**Background**
A university motion laboratory studies how weak or recovering adults rise from a seat. Its integrator needs a powered sit-to-stand knee rig: the user sits on it with both feet down, and it lifts the thighs about the knees. The integrator supplies the control cabinet and fits the rig to the laboratory. Later customers will have other users and rooms. We expect to build two rigs a year.

**Goals**
- Lift an 80 kg adult from level thighs through at least 75 degrees, at up to 72 degrees/s, with up to 420 N m at the knee.
- Fit knee heights from 440 to 500 mm above the foot surface. Seat depth adjusts by at least 90 mm.
- Measure the load on the seat and the load on the feet separately.
- Serve 200 lifts a day, each lasting one or two seconds.

**Constraints**
- Supply: 200 V three-phase, with a drive of 400 W continuous rating.
- The sitter must stay held if power fails or the emergency stop is pressed.
- Floor space: 1.0 x 1.0 m, leads and hand controls aside. The rig stands on a flat indoor floor and may not be bolted down.
- It must stand firm with the whole 80 kg on the raised seat and none on the feet.
- Mass: at most 80 kg. Two people must be able to move it in no more than two loads.
- Where moving parts close within reach of hands, they leave 25 mm (ISO 13854) or press with less than 150 N.
- Cost: 12,000 euros a rig for parts and work, without the cabinet.
- The maker is a special-machine builder with a general workshop for metal, plastics and assembly. Outside firms cast, mould, forge, extrude, cut gears, heat-treat and coat for it.

## Design

**What one sitter asks of the knee**

1. *Torque.* I take the sitter's weight as acting 280 mm behind the knee: 80 x 9.81 x 0.28 = 220 N m. Seat and links add about 40, so an ordinary lift asks 260 N m. With the seat slid back 105 mm it is 302 + 48 = 350 N m. The brief's peak is 420 N m, and the structure is sized for that.

2. *Lift at the knee axis.* A linear strut fixed 100 mm from the knee would have a lever of only 100 x cos 44° = 72 mm at both ends of an 88 degree travel. It would push with 420/0.072 = 5.8 kN, fill the space behind the calf, and give a torque that changes with angle. A rotary drive outside the knee keeps one fixed ratio between motor and knee torque.

3. *One drive, on the left.* The drive reaches 521 mm from the centre line. Two would make the rig 1,042 mm wide, over the 1.0 m allowed, and would double the dearest bought parts against the cost aim. The price is that the left side carries all the torque and the seat must pass it across.

**249:1 inside a shank**

4. *Three stages.* A 400 W servo gives 1.27 N m. Through a bought 70:1 planetary reducer alone that is about 1.27 x 70 x 0.95 = 84 N m. A motor strong enough for that reducer would need 3.9 N m, about 1.2 kW at 3,000 rpm, and would overload the reducer's 120 N m rating. So a third planetary stage sits in the knee housing: sun 27, four planets of 21, ring 69, ratio 96/27.
   - Rated: 1.27 x 249 x 0.91 = 288 N m, taken as 285, at 3,000 rpm / 249 = 72 degrees/s.
   - At 420 N m the reducer passes about 122 N m, against its 200 N m peak.
   - The motor's 2.5 N m brake holds 2.5 x 249 = 620 N m, and puts 175 N m on the reducer.

   A larger bought reducer would spare the gear cutting but still need knee bearings, a hub and stops around it. Here one 42CrMo4 housing holds the ring teeth and both bearing seats.

5. *Teeth and bearings.* Each mesh carries 420/(4 x 2 x 0.024) = 2.2 kN on 26 mm of face. Sun and planets are case-hardened 16MnCr5. The knee shaft is also the planet carrier and runs in a 6908, held endwise, and a floating 6811. The sun's shank sits loose in the reducer's bore, so the sun centres itself between the planets.

6. *Stops inside the joint.* Two lugs on the hub meet two in the shank's head at -2 and 89 degrees. At 420 N m they bear with about 195 MPa. A lever switch opens near the top of the lift, and a sleeve on the thigh link backs up the lugs at 90 degrees.

**Legs that change length under full torque**

7. *Tongue and groove.* Each upper shank slides 81 mm on its lower bar. At full length 79.5 mm of tongue, 3.18 mm high, stays engaged: 6 x 420,000/(3.18 x 79.5²) = 125 MPa. Against the knee's torque the screws are not needed; they hold height and keep the bars' faces together. Four M6 at about 8.3 kN each, with friction 0.15, give 5 kN against an 800 N sitter.

8. *Steel by load.* The left upper shank is S355. Its 50 x 12.7 mm bar sees about 94 MPa at its weakest hole, but the lug roots may reach 340 MPa at 420 N m, an estimate still to be tested. The right one carries no knee torque and is S235. The thigh links are 60 x 7.94 mm S355: even if all 420 N m reached their slotted length, they would see 420,000 x 30/98,500 = 128 MPa.

9. *A forgiving right knee.* The shanks are set by hand and never quite line up, so the idler turns in a spherical plain bearing. Its axle slides 1.5 mm each way to find the seat's width.

**A seat driven from one side**

10. *Torsion box.* Half the sitter's load hangs on the idler link, so about 393 x 0.28 = 110 N m crosses the seat, and 150 N m with the seat slid right back. An open 3.42 mm tray floor has a torsion constant of 312 x 3.42³/3 = 4,200 mm⁴. A 2.28 mm deck welded over the front half closes a flat box of about 160,000 mm⁴ and stays level with the front lip.

11. *Seat rest.* The lowered seat lies on a separate stool carried by an M30 screw, which travels from -82 to +76 mm and so follows the shanks' whole range. A sitter perched on the stool's side edge bends the rod by 785 x 0.212 = 166 N m, or 100 MPa. An M20 rod would see about 350 MPa, too much for plain threaded rod.

12. *Two weighings.* Four 5 kN cells stand under the foot plate and four under the seat. Each seat sensor top roofs its box with a 1 mm gap, so a finger lies either on the cells or in the 28 mm above the stool plate.

**Standing without floor bolts**

13. *Base sheet.* As the seat lifts off, the sitter is 167 mm behind the platform's rear edge: 785 x 0.167 = 131 N m of tipping, or 214 N m with the seat slid right back. The platform's own weight gives back only about 50. A 6.35 mm stainless sheet under the stool laps into the platform and is tied by five M6. Taking out the ties splits the rig into two loads.

14. *Side rails.* I kept one flat sheet that parts easily, but alone it flexes, and the front left corner may lift 2 to 5.5 mm. So a 70 x 7.94 mm steel rail stands on edge outside each side block and stays with the platform. Its toe meets the floor 686 mm behind the platform's front edge, 64 mm behind the sitter with the seat right back. If the left rail alone took the knee's whole 350 N m, its toe would press with 350/0.336 = 1,040 N and bend up 1,040 x 381² x 531/(3 x 210,000 x 227,000) = 0.56 mm, which lifts the corner about 0.6 mm. The worst loaded of its four M8 would carry 1.8 kN, and friction holds 2.2.

**Making two a year**

No piece justifies a die or mould, and the cost aim settles the rest.
- Upper shanks, thigh links, side rails, switch bracket and seat: laser-cut plate, with milling only where parts slide or locate. The lower shanks are milled from flat bar. The tray's flanges are bent and the seat is TIG-welded in a jig before zinc plating.
- Platform, side blocks, foot plate: milled 6061. One block serves both sides, turned over.
- Stand: sawn 40 mm slotted profile with catalogue brackets, so no welded frame needs machining.
- Housing, shaft, hub: turned from heat-treated 42CrMo4. Sun and planets are hobbed.
- Bought: servo, reducer, bearings, load cells, switch, emergency stop, screws.

**Leads**

The motor sits on the shank, so no cable crosses the knee. Motor, encoder and switch leads hang beside the left shank in one tie. Motor, encoder, limit switch, emergency stop, sensors and earth each have their own plug shell. The four sensor plugs share one shell, and if two were swapped the finger cut-off under the seat would read the wrong cells. So each has its coding pins set to a position of its own, and the integrator must code its socket in the cabinet to match. A separate lead earths the frame.

**Assembly**

1. Tie the base sheet to the platform; fit foot cells, boards, foot plate and mat.
2. Add the side blocks with their lower shanks, then the handles and side rails. Let each rail's toe down to the floor before tightening its screws.
3. Build the stand. Build the stool top on the bench, wind it in, and fit the stop ring from below.
4. Pin the planets into the shaft and press on the rear bearing, which shuts the pins in.
5. Build both knees with their thigh links, clamp them to the lower shanks, slide the welded seat over the links from behind and bolt it on.
6. Insert the sun, pack the stage with grease, then fit reducer, motor and cables.

Service: with the seat down on its stool, since the brake comes off too, reducer and motor come off outward with the knee still standing. The ties are reached through the foot plate once the mat is lifted.

**Check against the brief**

- 80 kg lift: met, 350 N m at worst, with the seat right back, against the 420 N m limit. That is 1.2 times the 285 N m rating, for a second or two. The rating clears an ordinary lift's 260 by under a tenth, on an assumed efficiency, so the motor's heating over repeated lifts has to be tested.
- 420 N m: within motor and reducer peaks, at 1.9 of 3.8 N m and 122 of 200 N m. Gear flanks are estimated only 2 to 3% under their endurance limit, and the lug roots 4% under yield; both to be tested.
- 72 degrees/s: met. Travel: met, 88 degrees at the joint; the limit switch's lever is first touched at about 80.
- Knee height: met, 426 to 507 mm. Seat depth: met, 105 mm.
- Separate loads: met while the seat lies on its stool. Missed during the lift, when the seat has left its cells and only the feet are weighed. Strain gauges on both thigh links must take over there; their calibration over angle and seat depth has to be tested, and their leads would cross the knees.
- 200 lifts a day: each takes 88/72 = 1.2 s plus starting and stopping. Endurance isn't shown: fatigue of the seat's welds, the lugs and the gear teeth has to be worked out, then to be tested.
- Supply: met, 200 V and 400 W.
- Holding without power: met, 620 N m against 350 with the seat right back.
- Floor space: met, about 0.82 x 0.84 m with the seat right back.
- Mass: estimated 78 kg before the guard, to be weighed with it: platform 20, side rails 5, shanks 9, knees and drive 7, thigh links and seat 12, stool and base sheet 23, screws and small parts 2. Two loads: about 53 kg with the platform and 23 kg with the stool, before screws. Whether two people can manage the first, at some 27 kg each and more on the motor's side, has to be tried; if not, the seat must be unbolted and go with the stool.
- Standing firm: met by the side rails' sum, with at most about 0.6 mm of lift at the front left corner; to be tested with 80 kg on the seat.
- Closing gaps: missed at the left knee, where the backup stop closes in the open to 1.8 mm at 88 degrees. Hands must stay clear, so a guard must enclose that stop and the limit switch through the whole travel; its shape has to be worked out round the swinging thigh link, within the 2 kg or so left under the mass limit. Under the seat, about 90 N on a finger is expected with the cabinet's 30 N cut-off; to be tested.
- Cost: not costed; parts and work must be added up against the 12,000 euros before release. One drive, cut plate, catalogue profile and no tooling serve it.

The model that follows doesn't yet have the guard or the gauges. Both hold up its release: without the guard someone could be hurt, and without the gauges you can't weigh the seat during a lift.

design.py (build123d, millimetres) builds the pieces and their assembly, and ends with product, the parts list, where each made piece names the folder of its shop programs. Its other words: bodies: what moves as one, the first standing still; joins: how the copies of a body hold; joints: a tree, each at 0 in the pose drawn; after: joints that move first; holds_by: the pair that keeps a setting, or hand, or load; stops: copies that meet at the end of a range; couples: gears, screws, belts and cables; followers: pushed along until they touch; cables: drawn only; order: each copy with the way it comes from, and how far; show: about six seconds of the product at work; beside: lies by the product; planet: wheels on a carrier; seat: steadied by a rider; in_place: wound, tied or threaded where it sits; carries: the load of its use; yearly: how many are made in a year; spec: the ratings, loads, sizes and flows of such a product; drives: what moves each axis; tools: tool points with their payload; unit: two parts of one bought reducer or screw. Part 1 of 3:

FILE: design.py
"""Seated knee-assist rig: a foot platform, two shank links, two thigh links with a seat tray, and an instrumented stool.
x points to the user's back, y to the user's right, z up; the origin lies under the middle of the platform's front edge."""

import math
from functools import cache

from build123d import *


# ---------------------------------------------------------------- screws: ISO metric coarse
PITCH = {2: 0.4, 3: 0.5, 4: 0.7, 5: 0.8, 6: 1.0, 8: 1.25, 12: 1.5, 30: 3.5}  # M12 is the gland's fine thread
TAP_DRILL = {2: 1.6, 3: 2.5, 4: 3.3, 5: 4.2, 6: 5.0, 8: 6.8, 12: 10.5, 30: 26.5}
CLEAR = {3: 3.4, 4: 4.5, 5: 5.5, 6: 6.6, 8: 9.0}
CAP_HEAD = {2: 3.8, 3: 5.5, 4: 7.0, 5: 8.5, 6: 10.0, 8: 13.0}
BUTTON_HEAD = {3: 5.7, 4: 7.6, 6: 10.5, 8: 14.0}
HEX_KEY = {2: 1.5, 3: 2.5, 4: 3.0, 5: 4.0, 6: 5.0, 8: 6.0}
SINK_M6 = 13.5  # takes an ISO 10642 head
SUNK_BELOW = 0.03
WASHER_T = {6: 1.6}
RUN_OUT = 3  # pitches of drilled hole under a blind thread
LEAD_IN = 0.5
DOWEL_PRESS, DOWEL_SLIP = 0.03, 0.03  # reamers under and over size: a dowel is tight in one piece and slides into the other
REAM_STOCK, REAM_RUN_OUT = 0.2, 1.5

# ---------------------------------------------------------------- axes
KNEE_X, KNEE_Z = 237, 526
KNEE_RANGE, KNEE_STOPS = (0, 88), (-2, 89)
SHANK_RANGE = (-55, 26)
SEAT_TRAVEL = 105
STOOL_X = 546

# ---------------------------------------------------------------- platform
BASE_L, BASE_W, BASE_T, CORNER = 350, 600, 9.53, 10
BLOCK_W, BLOCK_H = 40, 81
BLOCK_Y = (BASE_W - BLOCK_W) / 2
BLOCK_IN = BASE_W / 2 - BLOCK_W
BLOCK_TOP = BASE_T + BLOCK_H
SHANK_X = KNEE_X - BASE_L / 2
BLOCK_SCREWS = [(x, 0) for x in (-155, 155)]
HANDLE_L, HANDLE_W, HANDLE_H, HANDLE_BAR, HANDLE_FOOT, HANDLE_SEAT = 160, 28, 42, 7, 24, 8
HANDLE_SCREWS = [(x, 0) for x in (-66, 66)]
HANDLE_THREAD = 14
SIDE_RAIL_T, SIDE_RAIL_X, SIDE_RAIL_Z, SIDE_RAIL_TOE, SIDE_RAIL_R = 7.94, (135, 730), (20, 90), 50, 6  # its toe stands on the floor behind the sitter; the leads pass under the rest
SIDE_RAIL_SCREWS = [(x, y) for x in (-20, 130) for y in (-18, 18)]  # from the side block's middle
SIDE_RAIL_THREAD = 15
PLINTH_T, PLINTH_REAR = 19.05, 346  # the base is left thick from block to block, to spread the knee's torque across its width
PLINTH_GAP, PLINTH_NOTCH, PLINTH_R = 0.5, 82, 8  # clear of the side blocks, and notched round the shanks' feet
SHEET_FRONT, TIE_R, TIE_PLAY = 290, 10, 3  # the base sheet laps under the platform, which the raised sitter would tip
TIE_SCREWS = [(SHEET_FRONT + 10, y) for y in (-215, -105, 0, 105, 215)]
TIE_ACCESS = 13  # under the mat: the ties come out, and the platform is carried by its handles with the seat raised
EARTH_X, EARTH_THREAD, LUG_T, TOOTHED_T = 200, 10, 0.8, 0.5  # in the base's right edge
CLIP_SCREW, CLIP_T, CLIP_LEADS, FOOT_LEAD = (332, 186), 1.6, (8, 12), 4  # grips the force plate's two leads

# ---------------------------------------------------------------- foot force plate
FOOT_X, FOOT_L, FOOT_W, FOOT_H, FOOT_GAP, MAT_T = 172, 310, 460, 22.225, 2, 2
FOOT_SKIRT, FOOT_RIB, FOOT_DECK, FOOT_R = 5, 10, 6, 10
FOOT_CELL_X, FOOT_CELL_Y, FOOT_BAY = 110, 185, 80
FOOT_NOTCH_X, FOOT_NOTCH_Y, FOOT_NOTCH_W, FOOT_NOTCH_H = 68, 153, 14, 8  # cable ways across the ribs and through the rear skirt
PLINTH_THREAD = 8
CELL_D, CELL_H, CELL_RING_H, CELL_BOSS, CELL_PCD, CELL_GRIP, CELL_THREAD = 50, 16, 14, 16, 38, 10, 12
CELL_LEAD_Z = 7
FOOT_SEAT = CELL_H - FOOT_GAP  # from the skirt's edge up to the roof of the load cells' bays
FOOT_Z = PLINTH_T + FOOT_GAP
PLINTH_FRONT = FOOT_X - FOOT_L / 2
BOARD_L, BOARD_W, BOARD_T, BOARD_R, BOARD_HOLE, BOARD_LIFT = 64, 52, 1.6, 2, 3.2, 3
BOARD_SCREWS = [(x, y) for x in (-27, 27) for y in (-21, 21)]
BOARD_SOCKET_Y = 8

# ---------------------------------------------------------------- shank links
SHANK_W, SHANK_T = 50, 12.7
LOWER_T, LOWER_H, FLARE_W, FLARE_H, LEDGE_H = 25, 340, 75, 118, 172
GROOVE_W, GROOVE_D, GROOVE_R = 20, 3.4, 5  # the groove's end has the cutter's radius
TONGUE_W, TONGUE_H, TONGUE_TOP = 19.9, 3.18, -115
FLARE_SCREWS = [(x, BLOCK_H / 2 + y) for x in (-24, 24) for y in (-25, 25)]
FLARE_DOWELS = [(x, BLOCK_H / 2) for x in (-24, 24)]
FLARE_BORE, FLARE_BORE_H, FLARE_THREAD, FLARE_DOWEL_IN = 15, 9, 17, 12
CLAMP_Z = (281, 331)
CLAMP_SCREWS = [(0, z - BASE_T) for z in CLAMP_Z]
SLOT_W = CLEAR[6]
SLOT_PLAY = (SLOT_W - 6) / 2
SHANK_SLOT = (CLAMP_Z[0] - KNEE_Z - SHANK_RANGE[1] + SLOT_PLAY, CLAMP_Z[1] - KNEE_Z - SHANK_RANGE[0] - SLOT_PLAY)
UPPER_L, HEAD_R, NECK_R = 282, 43, 15
EAR_BACK, EAR_FRONT, EAR_LOW, EAR_HIGH = -6.5, -23, 52, 56
SPARE_HOLE = (-16, -103)
HEAD_BORE, HEAD_LUG_D = 60, 48  # two lugs in the left head's bore stop the knee at both ends
HEAD_LUG_R = 2  # the lugs' roots lie in the ring that carries the knee's torque

# ---------------------------------------------------------------- thigh links
LINK_OUT, LINK_T, LINK_W, LINK_L, LINK_R = 228, 7.94, 60, 418, 38
LINK_ROW = 20.5
LINK_SPARES = [(x, y) for x in (107, 143) for y in (-LINK_ROW, LINK_ROW)]
SEAT_SCREW_X = 210
SEAT_SCREWS = [(0, y) for y in (-LINK_ROW, LINK_ROW)]
LINK_SLOT = (SEAT_SCREW_X + SLOT_PLAY, SEAT_SCREW_X + SEAT_TRAVEL - SLOT_PLAY)
LINK_SLOTS = [(sum(LINK_SLOT) / 2, y) for y in (-LINK_ROW, LINK_ROW)]
STOP_R, STOP_D, STOP_L, STOP_BORE = 52, 13, 42, 8.2
DOG_X, DOG_W, DOG_T, DOG_TOP, DOG_DROP, DOG_REACH, DOG_CORNER = 61, 20, 1.52, 28, 18, 17, 3
DOG_SCREWS = [(DOG_X + x, 18) for x in (-4.5, 4.5)]
DOG_TRAVEL = 2.2  # slots under the screws' heads set the switch's trip point

# ---------------------------------------------------------------- knee: heights count outward from the thigh link's outer face
KNEE_GAP = BLOCK_IN - SHANK_T - LINK_OUT
HUB_D, HUB_T, HUB_PCD, PILOT_D, PILOT_H, PILOT_PLAY = 70, 13, 56, 38, 6, 0.06
HUB_NECK, HUB_LUG_D, HUB_LUG_ANGLE, HUB_LUG_R, HUB_LUG_GAP = 44, 59, 40, 2.5, 0.5
HUB_LUG_TIP_R = HEAD_LUG_R - (HEAD_BORE - HUB_LUG_D) / 2  # clears the roots of the head's lugs
HEX_AF, HEX_CORNERS, HEX_PLAY, SHAFT_START = 30, 34, 0.04, -5.5  # the hub sits on the shaft's hexagon
END_WASHER_D, END_WASHER_T, SHAFT_THREAD = 37, 6.35, 16
KNEE_BEARING, CARRIER_BEARING = (40, 62, 12), (55, 72, 9)  # 6908, held endwise, and 6811, floating
HOUSING_AT = KNEE_GAP + SHANK_T
HOUSING_D, HOUSING_L, HOUSING_FLANGE_D, HOUSING_FLANGE_T, HOUSING_FLATS = 81, 65, 100, 12, 82
HOUSING_PCD, HOUSING_THREAD, HOUSING_DOWEL_IN = 72, 9, 10
HOUSING_LAND, HOUSING_LAND_TO, HOUSING_RELIEF, BEARING_PLAY = 57, 46.1, 72.5, 0.1
HUB_LUGS = (KNEE_GAP + HUB_LUG_GAP, HOUSING_AT - HUB_LUG_GAP)
SEAT_FIT, BEARING_EDGE = 0.01, 0.4  # k5 bearing seats
IDLER_BEARING, IDLER_BALL, IDLER_BALL_W = (17, 30, 10), 25, 14  # GE 17: the two shanks are set by hand, and never quite in line
IDLER_BALL_AT = HOUSING_AT - (IDLER_BEARING[2] + IDLER_BALL_W) / 2
IDLER_SEAT = IDLER_BEARING[1] - 0.02  # M7
IDLER_LIP, IDLER_SHOULDER, IDLER_THREAD = 26, 20.5, 13
IDLER_FLOAT, IDLER_PLAY = 1.5, 0.04  # the axle slides in its ball each way, so the right link finds the welded seat's width
IDLER_END = IDLER_BALL_AT + IDLER_BALL_W + IDLER_FLOAT
COVER_D, COVER_T, COVER_HOLE, COVER_PCD, AXLE_WASHER_D = 64, 3.04, 26, 50, 21

# ---------------------------------------------------------------- planetary stage in the knee housing, whose bore is the ring gear
MODULE, PRESSURE_ANGLE, BACKLASH, TOOTH_ROOT_R = 1, 25, 0.06, 0.25  # each gear gives the backlash
SUN_TEETH, PLANET_TEETH, PLANETS = 27, 21, 4
RING_TEETH = SUN_TEETH + 2 * PLANET_TEETH
RING_BORE = MODULE * (RING_TEETH - 1.7)  # short tips clear the planets' root fillets
KNEE_RATIO = 1 + RING_TEETH / SUN_TEETH
PLANET_R = MODULE * (SUN_TEETH + PLANET_TEETH) / 2
NEEDLE, NEEDLE_PLAY = (10, 13, 13), 0.02  # K 10 x 13 x 13, two in each planet, between its ground bore and its pin
TEETH_AT, TEETH_W, GEAR_FLOAT, PLANET_FACE = 53, 27, 0.5, 2 * NEEDLE[2]
WINDOW_AT, WINDOW_L, WINDOW_W, WINDOW_R = TEETH_AT - GEAR_FLOAT, PLANET_FACE + 2 * GEAR_FLOAT, 27, 3
WINDOW_TO = WINDOW_AT + WINDOW_L
CAGE_D, CAGE_FRONT_D, CAGE_HOLE, CHEEK_T, FRONT_SHOULDER, REAR_SHOULDER = 66.5, 55, 30, 4.5, 45, 60
CAGE_AT, CAGE_TO = HOUSING_LAND_TO + GEAR_FLOAT, WINDOW_TO + CHEEK_T
CARRIER_BEARING_AT = CAGE_TO + GEAR_FLOAT
SHAFT_END = CARRIER_BEARING_AT + CARRIER_BEARING[2]
PLANET_L, PLANET_BOSS = WINDOW_L - 0.3, 17
PLANET_AT = WINDOW_AT + (WINDOW_L - PLANET_L) / 2
PIN_L, PIN_WAY = 36, 11  # the pins go in through slots in the rear seat, and that bearing's inner ring shuts them in
PIN_AT = CAGE_TO - PIN_L
PIN_FLOOR = PIN_AT - 0.4
SUN_NECK, SUN_NECK_L, SUN_NECK_R, SUN_SHANK_L, SUN_PLAY = 21, 14.5, 2.5, 31, 0.05  # loose in the reducer's bore, the sun centres itself between the planets
SUN_L = TEETH_W + SUN_NECK_L + SUN_SHANK_L
KEY_W, KEY_H, KEY_L, KEY_SEAT, KEYWAY_TOP = 8, 7, 28, 8, 15.3  # DIN 6885 for a 24 mm shaft

# ---------------------------------------------------------------- gearmotor: heights count outward from each unit's mounting face
REDUCER_AT = HOUSING_AT + HOUSING_L
GEAR_W, GEAR_FLANGE, GEAR_L, GEAR_PCD, GEAR_FLUTE = 76, 10, 62, 90, 25.5
GEAR_PILOT, GEAR_PILOT_H, GEAR_BORE, RING_GEAR_D = CARRIER_BEARING[1], 3, 24, 60
ADAPTER_PLATE, ADAPTER_L = 9, 32
FIRST_RATIO, SECOND_RATIO = 10, 7  # the reducer's two planetary stages
MOTOR_AT = REDUCER_AT + GEAR_L + ADAPTER_L
MOTOR_W, MOTOR_FLANGE, MOTOR_BODY, MOTOR_L, MOTOR_FLUTE = 60, 7, 74, 102, 20
MOTOR_PILOT, MOTOR_PCD, MOTOR_SHAFT, MOTOR_SHAFT_L, STATOR_D = 50, 70, 14, 28, 52  # 60 mm servo flange
MOTOR_COVER_SCREWS = [(-17, 25.5), (25.5, 17), (17, -25.5), (-25.5, -17)]
ENCODER_PLUG, POWER_PLUG, PLUG_H = (-6, 0.5 - MOTOR_W / 2, MOTOR_BODY + 4), (8, -MOTOR_W / 2, MOTOR_BODY - 36), 12

# ---------------------------------------------------------------- limit switch, placed from the knee axis
STRIP_T, STRIP_X, STRIP_W, STRIP_LOW, STRIP_TOP = 4.76, -45, 7, -16, 57
STRIP_PCD, STRIP_ARM = 77, 8
SWITCH_X, SWITCH_Y, SWITCH_L, SWITCH_W, SWITCH_T = -34.5, 46, 20, 10, 6.4
SWITCH_SCREWS = [(SWITCH_X - 2, SWITCH_Y + y) for y in (-4.75, 4.75)]  # subminiature switch, holes 9.5 apart
SWITCH_LUG, SWITCH_LEAD, SWITCH_TIE_Y, SHEATH_END = 8, 5, 27, 14
LEVER_PIVOT, LEVER_L, LEVER_LEAN = (SWITCH_X + SWITCH_W / 2 + 0.7, SWITCH_Y - 8), 22, 28

# ---------------------------------------------------------------- seat, placed from the seat screws on the thigh link's centre line
SIDE_T, CHANNEL_D, CHANNEL_W = 9.53, 2.5, 60.3
SIDE_TOP, SIDE_BAND, SIDE_BOTTOM, SIDE_SWEEP = 34, -60, -93, 36
SIDE_NECK, SIDE_ENDS = (-12, 98), (-48, 256)
SEAT_OUT = LINK_OUT - CHANNEL_D + SIDE_T
TRAY_T, TRAY_BEND = 3.42, 6.4
TRAY_LIP = 17  # the least flange that the brake holds
TRAY_PLAY, DECK_PLAY = 0.5, 0.1  # at each end of the sides, between the bent flanges, and of the deck, between the sides
TRAY_IN = SIDE_ENDS[1] - SIDE_ENDS[0] + 2 * TRAY_PLAY
TRAY_FLANGE = SIDE_BAND - SIDE_BOTTOM + TRAY_T
TRAY_HORN, SEAT_CORNER = 12, 2
TRAY_X = KNEE_X + SEAT_SCREW_X + sum(SIDE_ENDS) / 2
TRAY_Z = KNEE_Z + SIDE_BOTTOM - TRAY_T
DECK_T, DECK_BEND, DECK_REAR, DECK_DRAIN = 2.28, 3.5, 10, 8  # closes the tray's front half to a flat torque box, flush with the lip
DECK_W = 2 * (SEAT_OUT - SIDE_T - DECK_PLAY)
PAD_T, PAD_OVER, PAD_W, PAD_R = 12, 4, 400, 12  # lies on the deck and over the front lip
TAIL_T, TAIL_REAR, TAIL_FRONT_W, TAIL_REAR_W = 25, 58, 360, 150  # under the sit bones
NUT_PLATE_L, NUT_PLATE_W, NUT_PLATE_T = 58, 20, 9.53

# ---------------------------------------------------------------- stand and stool
SHEET_T, SHEET_W, SHEET_BACK = 6.35, 450, STOOL_X + 210
SHEET_WASHER = (5.3, 15, 3)  # bridges the bracket's M8 hole
PROFILE, T_SLOT, T_LIP, T_WIDE, T_CORE, T_VOID = 40, 10.4, 4.5, 20.4, 14, 5.6
LEG_H, STAND_L, BEAM_X = 106.5, 300, 41
LEG_AT = (STAND_L - PROFILE) / 2
RAIL_Z = SHEET_T + LEG_H + PROFILE / 2
BEAM_Z = RAIL_Z + PROFILE
BRACKET_L, BRACKET_W, BRACKET_WALL, BRACKET_TIP, BRACKET_WEB, BRACKET_FOOT_HOLE = 44, 28, 5.5, 8, 3, 28
SCREW_PLATE_L, SCREW_PLATE_W, PLATE_T = 124, 130, 20
SCREW_PLATE_Z = BEAM_Z + PROFILE / 2
SCREW_PLATE_SCREWS = [(x, y) for x in (-BEAM_X, BEAM_X) for y in (-48, 48)]
REST_D, REST_L, REST_NUT_AF, REST_NUT_H, REST_WASHER_T = 30, 250, 46, 18, 4
REST_RING_D, REST_RING_H = 40, 12  # on the rod's lower end, passing between the cross beams
STOOL_L, STOOL_W, STOOL_T, SEAT_RAIL_X = 306, 424, 6.35, 82
SENSOR_Y, SENSOR_L, SENSOR_W, SENSOR_H, SENSOR_WALL, SENSOR_END_T = 170, 294, 80, 21, 6.35, 1.52
SENSOR_BAR_L = SENSOR_L - 2 * SENSOR_END_T
SENSOR_BAR_Y = (SENSOR_W - SENSOR_WALL) / 2
SENSOR_NOTCHES = (-132, -44, 44, 132)
NOTCH_W, NOTCH_D, END_SCREW_Z = 7, 3.5, 14
SENSOR_THREAD, SENSOR_END_THREAD = 9, 7
END_SCREWS, END_HOLE = [(way * SENSOR_BAR_Y, END_SCREW_Z) for way in (-1, 1)], 3.2
# Each top roofs its box's walls without touching them, so a finger under the tray lies on the load cells or in a gap of over 25 mm.
SEAT_CELL_X, SENSOR_TOP_T, SENSOR_GAP = 105, 6.35, 1
SENSOR_TOP_AT = SENSOR_H + SENSOR_GAP
CELL_SPACER_H = SENSOR_TOP_AT - CELL_H
STOOL_TOP = TRAY_Z - SENSOR_TOP_T - SENSOR_TOP_AT
SEAT_RAIL_Z = STOOL_TOP - STOOL_T - PROFILE / 2
SEAT_RAIL_L = 2 * SENSOR_Y + SENSOR_W
SEAT_RAIL_SCREWS = [(x, y) for x in (-SEAT_RAIL_X, SEAT_RAIL_X) for y in (-193, 193)]
GLANDS = [(134, y + 24) for y in (-SENSOR_Y, SENSOR_Y)]
HEAD_PLATE_L, HEAD_PLATE_W = 2 * SEAT_RAIL_X + PROFILE, 108
HEAD_PLATE_Z = SEAT_RAIL_Z - PROFILE / 2 - PLATE_T
LOCK_NUTS = (SCREW_PLATE_Z + PLATE_T + REST_WASHER_T, HEAD_PLATE_Z - REST_NUT_H)
HEAD_PLATE_SCREWS = [(x, y) for x in (-SEAT_RAIL_X, SEAT_RAIL_X) for y in (-42, 42)]
REST_FOOT = HEAD_PLATE_Z + PLATE_T - REST_L
STOP_BOX_W, STOP_BOX_H, STOP_COLLAR_H, STOP_STEM, STOP_GUIDE, STOP_STROKE = 68, 56, 18, 22, 8, 4


def circle_of(pcd, angles):
    return [(pcd / 2 * math.cos(math.radians(a)), pcd / 2 * math.sin(math.radians(a))) for a in angles]


def cell_screws(cells):
    """The three screws of each load cell (x, y, heading of its lead)."""
    return [(x + u, y + v) for x, y, turn in cells for u, v in circle_of(CELL_PCD, [turn + a for a in (60, 180, 300)])]


def board_screws(boards):
    return [(x + u, y + v) for x, y in boards for u, v in BOARD_SCREWS]


DIAGONALS = (45, 135, 225, 315)
HUB_SCREWS = circle_of(HUB_PCD, (0, 45, 135, 180, 225, 315))
HUB_DOWELS = circle_of(HUB_PCD, (90, 270))
HOUSING_SCREWS = circle_of(HOUSING_PCD, [22.5 + 45 * k for k in range(8)])
HOUSING_DOWELS = circle_of(HOUSING_PCD, (90, 270))
GEAR_SCREWS = circle_of(GEAR_PCD, DIAGONALS)
MOTOR_SCREWS = circle_of(MOTOR_PCD, DIAGONALS)
COVER_SCREWS = circle_of(COVER_PCD, DIAGONALS)
STRIP_SCREWS = circle_of(STRIP_PCD, (180, 135))
PLANET_ANGLES = [360 / PLANETS * k for k in range(PLANETS)]
PLANET_PINS = circle_of(2 * PLANET_R, PLANET_ANGLES)
BASE_SCREWS = [(BASE_L / 2 + x, y) for y in (-BLOCK_Y, BLOCK_Y) for x, _ in BLOCK_SCREWS]
FOOT_CELLS = [(FOOT_X + way * FOOT_CELL_X, y, 90 + 90 * way) for y in (-FOOT_CELL_Y, FOOT_CELL_Y) for way in (-1, 1)]
FOOT_BOARDS = [(FOOT_X, y) for y in (-FOOT_CELL_Y, FOOT_CELL_Y)]
FOOT_PLATE_SCREWS = [(x - FOOT_X, y) for x, y, _ in FOOT_CELLS]
FOOT_PLATE_TIES = [(x - FOOT_X, y) for x, y in TIE_SCREWS]
PLINTH_THREADS = [(cell_screws(FOOT_CELLS) + [CLIP_SCREW], 4), (board_screws(FOOT_BOARDS), 3)]
SEAT_CELLS = [(way * SEAT_CELL_X, y, 90 + 90 * way) for y in (-SENSOR_Y, SENSOR_Y) for way in (-1, 1)]
SENSOR_TOP_SCREWS = [(x, y) for x, y, _ in SEAT_CELLS]
SEAT_BOARDS = [(0, y) for y in (-SENSOR_Y, SENSOR_Y)]
SENSOR_BARS = [y + way * SENSOR_BAR_Y for y in (-SENSOR_Y, SENSOR_Y) for way in (-1, 1)]
SENSOR_SCREWS = [(x, y) for y in SENSOR_BARS for x in SENSOR_NOTCHES]
SHEET_SCREWS = [(STOOL_X + way * (STAND_L / 2 + BRACKET_FOOT_HOLE), y) for y in (-LEG_AT, LEG_AT) for way in (-1, 1)]
UP = (Align.CENTER, Align.CENTER, Align.MIN)
DOWN = (Align.CENTER, Align.CENTER, Align.MAX)
FLIP = Rot(180, 0, 0)
EARTH_POINT = Location(Plane((EARTH_X, BASE_W / 2, BASE_T / 2), x_dir=(-1, 0, 0), z_dir=(0, 1, 0)))


# ================================================================ shared features
def turned(*points):
    """A solid of revolution about z from its (radius, height) outline."""
    with BuildPart() as body:
        with BuildSketch(Plane.XZ):
            Polygon(*points, align=None)
        revolve(axis=Axis.Z)
    return body.part


@cache
def blind_hole(d, depth, drill_d, drill_depth):
    """What a drill and then a tap or reamer take away below z = 0."""
    tip = drill_d / 2 / math.tan(math.radians(59))
    return turned((0, 0), (d / 2, 0), (d / 2, -depth), (drill_d / 2, -depth), (drill_d / 2, -drill_depth), (0, -drill_depth - tip))


def tapped(d, depth):
    return blind_hole(d, depth, TAP_DRILL[d], depth + RUN_OUT * PITCH[d])


def reamed(d, depth):
    return blind_hole(d - DOWEL_PRESS, depth, d - REAM_STOCK, depth + REAM_RUN_OUT)


def cut_corners(length, width, corner):
    with BuildSketch() as plate:
        Rectangle(length, width)
        chamfer(plate.vertices(), corner)
    return plate.sketch


def near(vertices, *points):
    return [v for v in vertices if any(math.hypot(v.X - x, v.Y - y) < 0.01 for x, y in points)]


def at_radius(vertices, r):
    return [v for v in vertices if abs(math.hypot(v.X, v.Y) - r) < 0.01]


def sectors(r, start, end):
    """Two opposite wedges between two angles, reaching past the radius r."""
    with BuildSketch() as wedges:
        for turn in (0, 180):
            inner, outer = circle_of(r, (turn + start, turn + end)), circle_of(3 * r, (turn + end, turn + start))
            Polygon(*inner, *outer, align=None)
    return wedges.sketch


def toothed(teeth, root, tip, backlash):
    """Involute teeth between two radii, the first on +x."""
    pressure, pitch = math.radians(PRESSURE_ANGLE), 360 / teeth
    base = MODULE * teeth / 2 * math.cos(pressure)

    def half_angle(r):
        roll = math.acos(min(base / r, 1))
        return math.degrees((math.pi / 2 - backlash / MODULE) / teeth + math.tan(pressure) - pressure - math.tan(roll) + roll)

    start = max(root, base)
    radii = [root + (start - root) * k / 2 for k in range(2) if start > root] + [start + (tip - start) * k / 5 for k in range(6)]
    with BuildSketch() as wheel:
        with BuildLine():
            for k in range(teeth):
                rising, falling = ([circle_of(2 * r, [k * pitch + way * half_angle(r)])[0] for r in radii] for way in (-1, 1))
                Spline(*rising)
                RadiusArc(rising[-1], falling[-1], -tip)
                Spline(*falling)
                RadiusArc(falling[0], circle_of(2 * root, [(k + 1) * pitch - half_angle(root)])[0], -root)
        make_face()
    return wheel.sketch


def spur_gear(teeth):
    root = MODULE * (teeth / 2 - 1.25)
    with BuildSketch() as wheel:
        add(toothed(teeth, root, MODULE * (teeth / 2 + 1), BACKLASH))
        fillet(at_radius(wheel.vertices(), root), TOOTH_ROOT_R)
    return wheel.sketch


# ================================================================ platform
def plinth_outline():
    with BuildSketch() as outline:
        with Locations((PLINTH_FRONT, 0)):
            Rectangle(PLINTH_REAR - PLINTH_FRONT, 2 * (BLOCK_IN - PLINTH_GAP), align=(Align.MIN, Align.CENTER))
        with Locations([(KNEE_X, way * BLOCK_IN) for way in (-1, 1)]):
            RectangleRounded(PLINTH_NOTCH, 2 * BLOCK_IN - FOOT_W, PLINTH_R, mode=Mode.SUBTRACT)
    return outline.sketch


def make_platform_base():
    with BuildPart() as base:
        with BuildSketch():
            with Locations((BASE_L / 2, 0)):
                add(cut_corners(BASE_L, BASE_W, CORNER))
            with Locations(BASE_SCREWS):
                Circle(8 / 2, mode=Mode.SUBTRACT)
        extrude(amount=BASE_T)
        extrude(plinth_outline(), amount=PLINTH_T)
        with BuildSketch(), Locations((BASE_L, 0)):  # rebate for the base sheet
            RectangleRounded(2 * (BASE_L - SHEET_FRONT + TIE_PLAY), SHEET_W + 2 * TIE_PLAY, TIE_R)
        extrude(amount=SHEET_T, mode=Mode.SUBTRACT)
        with Locations(TIE_SCREWS):
            Hole(CLEAR[6] / 2)
        for places, d in PLINTH_THREADS:
            with Locations([(x, y, PLINTH_T) for x, y in places]):
                add(tapped(d, PLINTH_THREAD), mode=Mode.SUBTRACT)
        with Locations(EARTH_POINT):
            add(tapped(4, EARTH_THREAD), mode=Mode.SUBTRACT)
    return base.part


def make_side_block():
    """Turned over, the same block serves the right side, so it has handle threads above and below."""
    with BuildPart() as block:
        with BuildSketch():
            add(cut_corners(BASE_L, BLOCK_W, CORNER))
            with Locations(BLOCK_SCREWS):
                Circle(CLEAR[8] / 2, mode=Mode.SUBTRACT)
        extrude(amount=BLOCK_H / 2, both=True)
        with Locations(Pos(0, 0, BLOCK_H / 2), FLIP * Pos(0, 0, BLOCK_H / 2)), Locations(HANDLE_SCREWS):
            add(tapped(6, HANDLE_THREAD), mode=Mode.SUBTRACT)
        with Locations(Plane((SHANK_X, BLOCK_W / 2, -BLOCK_H / 2), x_dir=(-1, 0, 0), z_dir=(0, 1, 0))):
            with Locations(FLARE_SCREWS):
                add(tapped(8, FLARE_THREAD), mode=Mode.SUBTRACT)
            with Locations(FLARE_DOWELS):
                add(reamed(8, FLARE_DOWEL_IN), mode=Mode.SUBTRACT)
        with Locations(Plane((0, -BLOCK_W / 2, 0), x_dir=(1, 0, 0), z_dir=(0, -1, 0))):
            with Locations(SIDE_RAIL_SCREWS):
                add(tapped(8, SIDE_RAIL_THREAD), mode=Mode.SUBTRACT)
    return block.part


def make_side_rail():
    """x runs back from the platform's front edge, y up from the floor; the same rail serves both sides."""
    (front, rear), (low, high) = SIDE_RAIL_X, SIDE_RAIL_Z
    toe = rear - SIDE_RAIL_TOE
    with BuildPart() as rail:
        with BuildSketch() as outline:
            Polygon((front, low), (toe, low), (toe, 0), (rear, 0), (rear, high), (front, high), align=None)
            fillet(outline.vertices(), SIDE_RAIL_R)
            with Locations([(BASE_L / 2 + x, BASE_T + BLOCK_H / 2 + y) for x, y in SIDE_RAIL_SCREWS]):
                Circle(CLEAR[8] / 2, mode=Mode.SUBTRACT)
        extrude(amount=SIDE_RAIL_T)
    return rail.part


def make_handle():
    half, inner = HANDLE_L / 2, HANDLE_L / 2 - HANDLE_FOOT
    with BuildPart() as handle:
        with BuildSketch(Plane.XZ) as bow:
            with BuildLine():
                ThreePointArc((half, 0), (half - 3, HANDLE_H / 2), (half - 12, HANDLE_H))
                ThreePointArc((-half, 0), (3 - half, HANDLE_H / 2), (12 - half, HANDLE_H))
                Line((12 - half, HANDLE_H), (half - 12, HANDLE_H))
                Polyline((-half, 0), (-inner, 0), (-inner, HANDLE_H - HANDLE_BAR), (inner, HANDLE_H - HANDLE_BAR), (inner, 0), (half, 0))
            make_face()
            fillet(bow.vertices().group_by(Axis.Y)[-1], 10)
            fillet(near(bow.vertices(), (-inner, HANDLE_H - HANDLE_BAR), (inner, HANDLE_H - HANDLE_BAR)), 4)
        extrude(amount=HANDLE_W / 2, both=True)
        fillet([e for e in handle.edges() if abs(e.center().Y) > HANDLE_W / 2 - 0.1 and e.center().Z > 0.1], 3)
        with Locations([(x, 0, HANDLE_SEAT) for x, _ in HANDLE_SCREWS]):
            Cylinder(6, HANDLE_H, align=UP, mode=Mode.SUBTRACT)
            Cylinder(CLEAR[6] / 2, HANDLE_SEAT, align=DOWN, mode=Mode.SUBTRACT)
        with Locations([(math.copysign(half, x), 0, HANDLE_H / 2) for x, _ in HANDLE_SCREWS]):  # the screw pockets open to the ends
            Box(2 * (half - HANDLE_SCREWS[1][0]), 11.5, HANDLE_H, align=UP, mode=Mode.SUBTRACT)
    return handle.part


def foot_pockets():
    """Centres, length, width and depth of the foot plate's two sensor bays, and of the pockets between its ribs."""
    inner_l, inner_w = FOOT_L - 2 * FOOT_SKIRT, FOOT_W - 2 * FOOT_SKIRT
    length, width = (inner_l - FOOT_RIB) / 2, (inner_w - 2 * FOOT_BAY - 4 * FOOT_RIB) / 3
    bays = [(0, j * (inner_w - FOOT_BAY) / 2) for j in (-1, 1)]
    field = [(i * (length + FOOT_RIB) / 2, j * (width + FOOT_RIB)) for i in (-1, 1) for j in (-1, 0, 1)]
    return [(bays, inner_l, FOOT_BAY, FOOT_SEAT), (field, length, width, FOOT_H - FOOT_DECK)]


def make_foot_plate():
    with BuildPart() as plate:
        Box(FOOT_L, FOOT_W, FOOT_H, align=UP)
        for centres, length, width, depth in foot_pockets():
            with BuildSketch(), Locations(centres):
                RectangleRounded(length, width, FOOT_R)
            extrude(amount=depth, mode=Mode.SUBTRACT)
        with Locations((FOOT_NOTCH_X, 0)):
            Box(FOOT_NOTCH_W, 2 * FOOT_NOTCH_Y, FOOT_NOTCH_H, align=UP, mode=Mode.SUBTRACT)
        with Locations((FOOT_L / 2, FOOT_NOTCH_Y)):
            Box(2 * (FOOT_SKIRT + FOOT_R), FOOT_NOTCH_W, FOOT_NOTCH_H, align=UP, mode=Mode.SUBTRACT)
        with Locations(FOOT_PLATE_TIES):
            Hole(TIE_ACCESS / 2)
        with Locations([(x, y, FOOT_H) for x, y in FOOT_PLATE_SCREWS]):
            CounterSinkHole(CLEAR[6] / 2, SINK_M6 / 2, counter_sink_angle=90)
    return plate.part


def make_foot_mat():
    with BuildPart() as mat:
        with BuildSketch():
            RectangleRounded(FOOT_L, FOOT_W, 1)
        extrude(amount=MAT_T)
    return mat.part


def make_load_cell():
    with BuildPart() as cell:
        add(turned((0, 2), (13, 2), (13, 0), (CELL_D / 2, 0), (CELL_D / 2, CELL_RING_H), (13, CELL_RING_H), (13, 10), (CELL_BOSS / 2, 10), (CELL_BOSS / 2, CELL_H), (0, CELL_H)))
        with Locations(Pos(CELL_D / 2, 0, CELL_LEAD_Z) * Rot(0, 90, 0)):
            Cylinder(3, 8)
        with Locations([(x, y, CELL_RING_H) for x, y in cell_screws([(0, 0, 0)])]):
            CounterBoreHole(CLEAR[4] / 2, 3.9, CELL_RING_H - CELL_GRIP)
        with Locations((0, 0, CELL_H)):
            Cylinder(3, CELL_THREAD, align=DOWN, mode=Mode.SUBTRACT)
    return cell.part


def make_amplifier_board():
    with BuildPart() as board:
        with BuildSketch():
            RectangleRounded(BOARD_L, BOARD_W, BOARD_R)
            with Locations(BOARD_SCREWS):
                Circle(BOARD_HOLE / 2, mode=Mode.SUBTRACT)
        extrude(amount=BOARD_T)
    return board.part


# ================================================================ shank links: y up, z outward
def lower_shank_outline():
    with BuildSketch() as outline:
        half = [(FLARE_W / 2, 0), (FLARE_W / 2, FLARE_H), (SHANK_W / 2, LEDGE_H), (SHANK_W / 2, LOWER_H)]
        Polygon(*half, *[(-x, y) for x, y in reversed(half)], align=None)
    return outline.sketch


def make_lower_shank():
    with BuildPart() as bar:
        extrude(lower_shank_outline(), amount=-LOWER_T)
        with Locations((0, LEDGE_H)):
            Box(FLARE_W, LOWER_H, SHANK_T, align=(Align.CENTER, Align.MIN, Align.MAX), mode=Mode.SUBTRACT)
        with BuildSketch(Plane.XY.offset(-SHANK_T)):
            with Locations((0, LEDGE_H)):
                RectangleRounded(GROOVE_W, LOWER_H, GROOVE_R, align=(Align.CENTER, Align.MIN))
        extrude(amount=-GROOVE_D, mode=Mode.SUBTRACT)
        with Locations(CLAMP_SCREWS):
            Hole(6 / 2)
        with Locations(FLARE_DOWELS):
            Hole((8 + DOWEL_SLIP) / 2)
        with Locations(Pos(0, 0, -LOWER_T) * Rot(0, 180, 0)), Locations(FLARE_SCREWS):
            CounterBoreHole(CLEAR[8] / 2, FLARE_BORE / 2, FLARE_BORE_H)
    return bar.part


def upper_shank_outline():
    neck = math.sqrt(HEAD_R**2 - (SHANK_W / 2) ** 2)
    with BuildSketch() as outline:
        Circle(HEAD_R)
        Rectangle(SHANK_W, UPPER_L, align=(Align.CENTER, Align.MAX))
        fillet(near(outline.vertices(), (-SHANK_W / 2, -neck), (SHANK_W / 2, -neck)), NECK_R)
        Polygon((EAR_FRONT, 0), (EAR_BACK, 0), (EAR_BACK, EAR_HIGH), (EAR_FRONT, EAR_LOW), align=None)
    return outline.sketch


def upper_shank():
    """The left bar without the holes of its head; its inner face is z = 0, and the tongue stands below it."""
    with BuildPart() as bar:
        extrude(upper_shank_outline(), amount=SHANK_T)
        with Locations((0, -UPPER_L)):
            Box(TONGUE_W, UPPER_L + TONGUE_TOP, TONGUE_H, align=(Align.CENTER, Align.MIN, Align.MAX))
        with BuildSketch():
            with Locations((0, sum(SHANK_SLOT) / 2)):
                SlotCenterToCenter(SHANK_SLOT[1] - SHANK_SLOT[0], SLOT_W, rotation=90)
            with Locations(SPARE_HOLE):
                Circle(4 / 2)
        extrude(amount=SHANK_T, both=True, mode=Mode.SUBTRACT)
    return bar.part


def head_window():
    """The left head's bore, whose two lugs leave the hub's lugs just the knee's travel."""
    with BuildSketch() as window:
        Circle(HEAD_BORE / 2)
        add(sectors(HEAD_BORE / 2, KNEE_STOPS[1] + HUB_LUG_ANGLE / 2, 180 + KNEE_STOPS[0] - HUB_LUG_ANGLE / 2), mode=Mode.SUBTRACT)
        Circle(HEAD_LUG_D / 2)
        fillet(at_radius(window.vertices(), HEAD_LUG_D / 2), LEAD_IN)
        fillet(at_radius(window.vertices(), HEAD_BORE / 2), HEAD_LUG_R)
    return window.sketch


def make_left_upper_shank():
    with BuildPart() as bar:
        add(upper_shank())
        extrude(head_window(), amount=SHANK_T, both=True, mode=Mode.SUBTRACT)
        for places, d in ((HOUSING_SCREWS, CLEAR[5]), (HOUSING_DOWELS, 5 + DOWEL_SLIP), (STRIP_SCREWS, 3)):
            with Locations(places):
                Hole(d / 2)
    return bar.part


def make_right_upper_shank():
    with BuildPart() as bar:
        add(upper_shank())
        mirror(about=Plane.YZ, mode=Mode.REPLACE)
        with Locations((0, 0, SHANK_T)):
            CounterBoreHole(IDLER_LIP / 2, IDLER_SEAT / 2, IDLER_BEARING[2])
        chamfer(bar.edges(Select.LAST).filter_by(GeomType.CIRCLE).sort_by(Axis.Z)[-1], LEAD_IN)
        with Locations(COVER_SCREWS):
            Hole(4 / 2)
    return bar.part


# ================================================================ knee joints
def housing_profile():
    """Outside and bore of the knee housing as (radius, height), each from the shank's face to the reducer's."""
    c, seat, flange_at = LEAD_IN, KNEE_BEARING[1] / 2, HOUSING_L - HOUSING_FLANGE_T
    land, teeth = (KNEE_BEARING[2] + BEARING_PLAY, HOUSING_LAND_TO - HOUSING_AT), (TEETH_AT - HOUSING_AT, TEETH_AT + TEETH_W - HOUSING_AT)
    outside = [(HOUSING_D / 2 - c, 0), (HOUSING_D / 2, c), (HOUSING_D / 2, flange_at), (HOUSING_FLANGE_D / 2 - c, flange_at), (HOUSING_FLANGE_D / 2, flange_at + c), (HOUSING_FLANGE_D / 2, HOUSING_L - c), (HOUSING_FLANGE_D / 2 - c, HOUSING_L)]
    bore = [(seat + c, 0), (seat, c), (seat, land[0]), (HOUSING_LAND / 2, land[0]), (HOUSING_LAND / 2, land[1]), (HOUSING_RELIEF / 2, land[1]), (HOUSING_RELIEF / 2, teeth[0]),
            (RING_BORE / 2, teeth[0]), (RING_BORE / 2, teeth[1]), (GEAR_PILOT / 2, teeth[1]), (GEAR_PILOT / 2, HOUSING_L - c), (GEAR_PILOT / 2 + c, HOUSING_L)]
    return outside, bore


def ring_gear_room():
    root = MODULE * (RING_TEETH / 2 + 1.25)
    with BuildSketch() as room:
        add(toothed(RING_TEETH, RING_BORE / 2 - LEAD_IN, root, -BACKLASH))
        fillet(at_radius(room.vertices(), root), TOOTH_ROOT_R)
    return room.sketch


def make_knee_housing():
    outside, bore = housing_profile()
    with BuildPart() as housing:
        add(turned(*outside, *reversed(bore)))
        Box(HOUSING_FLATS, HOUSING_FLATS, HOUSING_L, align=UP, mode=Mode.INTERSECT)
        extrude(Pos(0, 0, TEETH_AT - HOUSING_AT) * ring_gear_room(), amount=TEETH_W, dir=(0, 0, 1), mode=Mode.SUBTRACT)
        with Locations(GEAR_SCREWS):
            Hole(6 / 2)
        with Locations(FLIP):
            with Locations(HOUSING_SCREWS):
                add(tapped(5, HOUSING_THREAD), mode=Mode.SUBTRACT)
            with Locations(HOUSING_DOWELS):
                add(reamed(5, HOUSING_DOWEL_IN), mode=Mode.SUBTRACT)
    return housing.part


def hub_profile(shoulder):
    """Pilot and flange that take a thigh link, up to the root of the shoulder behind them."""
    c, pilot, rim = LEAD_IN, (PILOT_D - PILOT_PLAY) / 2, HUB_D / 2
    return [(pilot - c, -PILOT_H), (pilot, c - PILOT_H), (pilot, 0), (rim - c, 0), (rim, c), (rim, HUB_T - c), (rim - c, HUB_T), (shoulder / 2 + 1, HUB_T), (shoulder / 2, HUB_T + 1)]


def hub_holes():
    with BuildSketch() as holes:
        with Locations(HUB_SCREWS):
            Circle(8 / 2)
        with Locations(HUB_DOWELS):
            Circle((8 - DOWEL_PRESS) / 2)
    return holes.sketch


def knee_hub_profile():
    c, bore, (low, high) = LEAD_IN, HEX_AF / 2, HUB_LUGS
    outside = hub_profile(HUB_NECK)[:-2] + [(HUB_NECK / 2, HUB_T), (HUB_NECK / 2, low), (HUB_LUG_D / 2, low), (HUB_LUG_D / 2, high), (HUB_NECK / 2, high), (HUB_NECK / 2, HOUSING_AT)]
    return outside, [(bore + c, -PILOT_H), (bore, c - PILOT_H), (bore, HOUSING_AT - c), (bore + c, HOUSING_AT)]


def hub_lugs():
    with BuildSketch() as lugs:
        Circle(HUB_LUG_D / 2)
        add(sectors(HUB_LUG_D / 2, -HUB_LUG_ANGLE / 2, HUB_LUG_ANGLE / 2), mode=Mode.INTERSECT)
        Circle(HUB_NECK / 2)
        fillet(at_radius(lugs.vertices(), HUB_NECK / 2), HUB_LUG_R)
        fillet(at_radius(lugs.vertices(), HUB_LUG_D / 2), HUB_LUG_TIP_R)
    return lugs.sketch


def make_knee_hub():
    outside, bore = knee_hub_profile()
    with BuildPart() as hub:
        add(turned(*outside, *reversed(bore)))
        with BuildSketch(Plane.XY.offset(HUB_LUGS[0])):
            Circle(HUB_D / 2)
            add(hub_lugs(), mode=Mode.SUBTRACT)
        extrude(amount=HUB_LUGS[1] - HUB_LUGS[0], mode=Mode.SUBTRACT)
        with BuildSketch():
            RegularPolygon((HEX_AF + HEX_PLAY) / 2, 6, major_radius=False)
        extrude(amount=HOUSING_AT, both=True, mode=Mode.SUBTRACT)
        extrude(hub_holes(), amount=HUB_T, mode=Mode.SUBTRACT)
    return hub.part


def knee_shaft_profile():
    """From the hexagon's end over the front seat and the planets' cage to the rear seat."""
    c, corners, front, rear = LEAD_IN, HEX_CORNERS / 2, (KNEE_BEARING[0] + SEAT_FIT) / 2, (CARRIER_BEARING[0] + SEAT_FIT) / 2
    seat_at, shoulder_at = HOUSING_AT + c, HOUSING_AT + KNEE_BEARING[2]
    return [(HEX_AF / 2 - c, SHAFT_START), (corners, SHAFT_START + 1.5), (corners, seat_at), (front - c, seat_at), (front, seat_at + c), (front, shoulder_at), (FRONT_SHOULDER / 2, shoulder_at), (FRONT_SHOULDER / 2, shoulder_at + GEAR_FLOAT),
            (CAGE_FRONT_D / 2, shoulder_at + GEAR_FLOAT), (CAGE_FRONT_D / 2, CAGE_AT), (CAGE_D / 2, CAGE_AT), (CAGE_D / 2, CAGE_TO),
            (REAR_SHOULDER / 2, CAGE_TO), (REAR_SHOULDER / 2, CARRIER_BEARING_AT), (rear, CARRIER_BEARING_AT), (rear, SHAFT_END - c), (rear - c, SHAFT_END)]

def make_knee_shaft():
    """The knee's shaft and the planets' carrier in one."""
    with BuildPart() as shaft:
        add(turned((0, SHAFT_START), *knee_shaft_profile(), (CAGE_HOLE / 2, SHAFT_END), (CAGE_HOLE / 2, WINDOW_TO - WINDOW_R), (0, WINDOW_TO - WINDOW_R)))
        with BuildSketch(Plane.XY.offset(SHAFT_START)):
            Circle(CAGE_D / 2)
            RegularPolygon(HEX_AF / 2, 6, major_radius=False, mode=Mode.SUBTRACT)
        extrude(amount=HOUSING_AT + LEAD_IN - SHAFT_START, mode=Mode.SUBTRACT)
        for across in (Plane.YZ, Plane.XZ):
            with BuildSketch(across), Locations((0, WINDOW_AT + WINDOW_L / 2)):
                RectangleRounded(WINDOW_W, WINDOW_L, WINDOW_R)
            extrude(amount=CAGE_D, both=True, mode=Mode.SUBTRACT)
        with BuildSketch(Plane.XY.offset(CAGE_TO)), PolarLocations(0, PLANETS):
            SlotCenterPoint((CAGE_D / 2, 0), (PLANET_R, 0), PIN_WAY)
        extrude(amount=SHAFT_END - CAGE_TO, mode=Mode.SUBTRACT)
        with Locations([(x, y, CAGE_TO) for x, y in PLANET_PINS]):
            Cylinder((NEEDLE[0] - REAM_STOCK) / 2, CAGE_TO - PIN_FLOOR, align=DOWN, mode=Mode.SUBTRACT)
            Cylinder((NEEDLE[0] - DOWEL_PRESS) / 2, CAGE_TO - PIN_FLOOR - LEAD_IN, align=DOWN, mode=Mode.SUBTRACT)
        with Locations(Pos(0, 0, SHAFT_START) * FLIP):
            add(tapped(6, SHAFT_THREAD), mode=Mode.SUBTRACT)
    return shaft.part


def make_planet_gear():
    with BuildPart() as gear:
        extrude(Pos(0, 0, (PLANET_L - PLANET_FACE) / 2) * spur_gear(PLANET_TEETH), amount=PLANET_FACE, dir=(0, 0, 1))
        Cylinder(PLANET_BOSS / 2, PLANET_L, align=UP)
        Hole(NEEDLE[1] / 2)
        chamfer([e for e in gear.edges().filter_by(GeomType.CIRCLE) if abs(e.radius - NEEDLE[1] / 2) < 0.01], LEAD_IN)
    return gear.part


def make_planet_pin():
    r, c = NEEDLE[0] / 2, LEAD_IN
    return turned((0, 0), (r - c, 0), (r, c), (r, PIN_L - c), (r - c, PIN_L), (0, PIN_L))


def make_sun_gear():
    c, r, shank_at = LEAD_IN, (GEAR_BORE - SUN_PLAY) / 2, TEETH_W + SUN_NECK_L
    with BuildPart() as gear:
        extrude(spur_gear(SUN_TEETH), amount=TEETH_W + SUN_NECK_R, dir=(0, 0, 1))
        add(turned((0, TEETH_W + SUN_NECK_R), (r, TEETH_W + SUN_NECK_R), (r, SUN_L - c), (r - c, SUN_L), (0, SUN_L)))
        with BuildSketch(Plane.XZ), Locations((SUN_NECK / 2, TEETH_W)):  # the neck gives the hob and the grinding wheel their run-out
            RectangleRounded(SUN_NECK_L, SUN_NECK_L, SUN_NECK_R, align=Align.MIN)
        revolve(axis=Axis.Z, mode=Mode.SUBTRACT)
        with BuildSketch(Plane.YZ.offset(KEY_SEAT)), Locations((0, shank_at + SUN_SHANK_L / 2)):
            SlotOverall(KEY_L, KEY_W, rotation=90)
        extrude(amount=KEY_H, mode=Mode.SUBTRACT)
    return gear.part


def make_sun_key():
    with BuildPart() as key:
        with BuildSketch(Plane.YZ):
            SlotOverall(KEY_L, KEY_W, rotation=90)
        extrude(amount=KEY_H)
    return key.part


def make_needle_bearing():
    bore, outside, width = NEEDLE
    r, rim, c = (bore + NEEDLE_PLAY) / 2, (outside - NEEDLE_PLAY) / 2, BEARING_EDGE
    return turned((r, 0), (rim - c, 0), (rim, c), (rim, width - c), (rim - c, width), (r, width))


def idler_axle_profile():
    seat, shoulder_at = (IDLER_BEARING[0] - IDLER_PLAY) / 2, IDLER_BALL_AT - IDLER_FLOAT
    return hub_profile(IDLER_SHOULDER) + [(IDLER_SHOULDER / 2, shoulder_at), (seat, shoulder_at), (seat, IDLER_END - LEAD_IN), (seat - LEAD_IN, IDLER_END)]


def make_idler_axle():
    with BuildPart() as axle:
        add(turned((0, -PILOT_H), *idler_axle_profile(), (0, IDLER_END)))
        with Locations((0, 0, IDLER_END)):
            add(tapped(6, IDLER_THREAD), mode=Mode.SUBTRACT)
        extrude(hub_holes(), amount=HUB_T, mode=Mode.SUBTRACT)
    return axle.part


def sleeve(bore, outside, length):
    with BuildPart() as ring:
        Cylinder(outside / 2, length, align=UP)
        Hole(bore / 2)
    return ring.part


def make_stop_sleeve():
    return sleeve(STOP_BORE, STOP_D, STOP_L)


def make_axle_washer():
    return sleeve(CLEAR[6], AXLE_WASHER_D, COVER_T)


def make_shaft_washer():
    with BuildPart() as washer:
        Cylinder(END_WASHER_D / 2, END_WASHER_T, align=UP)
        with Locations((0, 0, END_WASHER_T)):
            CounterSinkHole(CLEAR[6] / 2, SINK_M6 / 2, counter_sink_angle=90)
    return washer.part


def make_idler_cover():
    with BuildPart() as cover:
        with BuildSketch():
            Circle(COVER_D / 2)
            Circle(COVER_HOLE / 2, mode=Mode.SUBTRACT)
            with Locations(COVER_SCREWS):
                Circle(CLEAR[4] / 2, mode=Mode.SUBTRACT)
        extrude(amount=COVER_T)
    return cover.part


def race(bore, outside, width):
    """The diameter at which a bearing's inner ring meets its outer ring and balls."""
    return bore + 0.32 * (outside - bore)


def make_inner_ring(bore, outside, width):
    r, ring, c = bore / 2, race(bore, outside, width) / 2, BEARING_EDGE
    return turned((r + c, 0), (ring, 0), (ring, width), (r + c, width), (r, width - c), (r, c))


def make_outer_ring(bore, outside, width):
    inner, rim, r, c = race(bore, outside, width) / 2 + 0.05, outside / 2 - 0.15 * (outside - bore), outside / 2, BEARING_EDGE
    return turned((inner, 0.3), (rim, 0.3), (rim, 0), (r - c, 0), (r, c), (r, width - c), (r - c, width), (rim, width), (rim, width - 0.3), (inner, width - 0.3))


def make_idler_ball():
    r, c, half = IDLER_BEARING[0] / 2, BEARING_EDGE, IDLER_BALL_W / 2
    with BuildPart() as ball:
        add(turned((r + c, -half), (IDLER_BALL, -half), (IDLER_BALL, half), (r + c, half), (r, half - c), (r, c - half)))
        Sphere(IDLER_BALL / 2, mode=Mode.INTERSECT)
    return ball.part


def make_idler_race():
    r, c, half = IDLER_BEARING[1] / 2, BEARING_EDGE, IDLER_BEARING[2] / 2
    with BuildPart() as ring:
        add(turned((0, -half), (r - c, -half), (r, c - half), (r, half - c), (r - c, half), (0, half)))
        Sphere(IDLER_BALL / 2 + 0.03, mode=Mode.SUBTRACT)
    return ring.part


# ================================================================ reducer: a bought unit, its teeth left out
GEAR_BEARING, INPUT_BEARING, GEAR_SEAL = (40, 52, 7), (20, 32, 7), 50  # 6808 and 6804
GEAR_BEARINGS_AT, INPUT_BEARING_AT = (1.5, 17), GEAR_L + 2
CARRIER_D, CARRIER_T, PLANET_W = 54, 5, 11
OUTPUT_CARRIER_AT, FIRST_CARRIER_AT = 25.5, 43.5


def fluted_square(width, flute, r):
    """A square section whose corners are cut away for the flange screws."""
    with BuildSketch() as section:
        Rectangle(width, width)
        with GridLocations(2 * flute + width / 2, 2 * flute + width / 2, 2, 2):
            RectangleRounded(width / 2, width / 2, r, mode=Mode.SUBTRACT)
        chamfer([v for v in section.vertices() if max(abs(v.X), abs(v.Y)) > width / 2 - 0.01], r / 2)
    return section.sketch


def make_reducer_housing():
    with BuildPart() as housing:
        with BuildSketch():
            RectangleRounded(GEAR_W, GEAR_W, 6)
            with Locations(GEAR_SCREWS):
                Circle(CLEAR[6] / 2, mode=Mode.SUBTRACT)
        extrude(amount=GEAR_FLANGE)
        with BuildSketch(Plane.XY.offset(GEAR_FLANGE)):
            add(fluted_square(GEAR_W, GEAR_FLUTE, 6))
        extrude(amount=GEAR_L - GEAR_FLANGE)
        add(turned((0, -GEAR_PILOT_H), (GEAR_PILOT / 2 - LEAD_IN, -GEAR_PILOT_H), (GEAR_PILOT / 2 - 0.015, LEAD_IN - GEAR_PILOT_H), (GEAR_PILOT / 2 - 0.015, 0), (0, 0)))
        seat, ring_at = GEAR_BEARING[1] / 2, GEAR_BEARINGS_AT[1] + GEAR_BEARING[2]
        add(turned((0, -GEAR_PILOT_H), (GEAR_SEAL / 2, -GEAR_PILOT_H), (GEAR_SEAL / 2, GEAR_BEARINGS_AT[0]), (seat, GEAR_BEARINGS_AT[0]), (seat, ring_at), (RING_GEAR_D / 2, ring_at), (RING_GEAR_D / 2, GEAR_L), (0, GEAR_L)), mode=Mode.SUBTRACT)
    return housing.part


def make_reducer_seal():
    shaft, rim = GEAR_BEARING[0] / 2, GEAR_SEAL / 2
    return turned((shaft + 0.05, 0), (rim, 0), (rim, 4), (rim - 1.5, 4), (rim - 1.5, 1.2), (shaft + 1.5, 1.2), (shaft + 1.5, 3.5), (shaft - 0.3, 3.3), (shaft - 0.3, 2.5))


def sun_core(ratio):
    """The radius of a stage's sun without its teeth."""
    return RING_GEAR_D / (ratio - 1) / 2 - 0.4


def planet_carrier(at, ratio):
    sun = RING_GEAR_D / (ratio - 1)
    with BuildPart() as carrier:
        with Locations((0, 0, at)):
            Cylinder(CARRIER_D / 2, CARRIER_T, align=UP)
        with Locations((0, 0, at + CARRIER_T)), PolarLocations((RING_GEAR_D + sun) / 4, 3):
            Cylinder(5, PLANET_W + 1.2, align=UP)
        with Locations((0, 0, at + CARRIER_T + 0.6)), PolarLocations((RING_GEAR_D + sun) / 4, 3):
            Cylinder((RING_GEAR_D - sun) / 4 - 0.4, PLANET_W, align=UP)
    return carrier.part


def make_reducer_output():
    mouth, floor, r = GEAR_FLOAT - GEAR_PILOT_H, TEETH_AT + SUN_L + GEAR_FLOAT - REDUCER_AT, GEAR_BORE / 2
    with BuildPart() as output:
        add(planet_carrier(OUTPUT_CARRIER_AT, SECOND_RATIO))
        with Locations((0, 0, mouth)):
            Cylinder(GEAR_BEARING[0] / 2, OUTPUT_CARRIER_AT - mouth, align=UP)
            Box(KEYWAY_TOP, KEY_W + 0.03, floor - mouth, align=(Align.MIN, Align.CENTER, Align.MIN), mode=Mode.SUBTRACT)
        add(turned((0, mouth), (r + LEAD_IN, mouth), (r, mouth + LEAD_IN), (r, floor), (0, floor)), mode=Mode.SUBTRACT)
    return output.part


def make_reducer_stage():
    with BuildPart() as stage:
        add(planet_carrier(FIRST_CARRIER_AT, FIRST_RATIO))
        with Locations((0, 0, FIRST_CARRIER_AT)):
            Cylinder(sun_core(SECOND_RATIO), PLANET_W + 1.4, align=DOWN)
    return stage.part


def make_reducer_input():
    sun_at, hub, face = FIRST_CARRIER_AT + CARRIER_T + 0.6, INPUT_BEARING[0] / 2, GEAR_L + ADAPTER_L
    collar = INPUT_BEARING_AT + INPUT_BEARING[2]
    with BuildPart() as coupling:
        add(turned((0, sun_at), (sun_core(FIRST_RATIO), sun_at), (sun_core(FIRST_RATIO), GEAR_L), (hub, GEAR_L), (hub, collar), (11.5, collar), (11.5, collar + 2), (17, collar + 2), (17, face - 5), (MOTOR_SHAFT / 2, face - 5), (MOTOR_SHAFT / 2, face - MOTOR_SHAFT_L - 1), (0, face - MOTOR_SHAFT_L - 1)))
        with Locations((0, 0, collar)):
            Box(9.3, 5, ADAPTER_L, align=(Align.MIN, Align.CENTER, Align.MIN), mode=Mode.SUBTRACT)
    return coupling.part
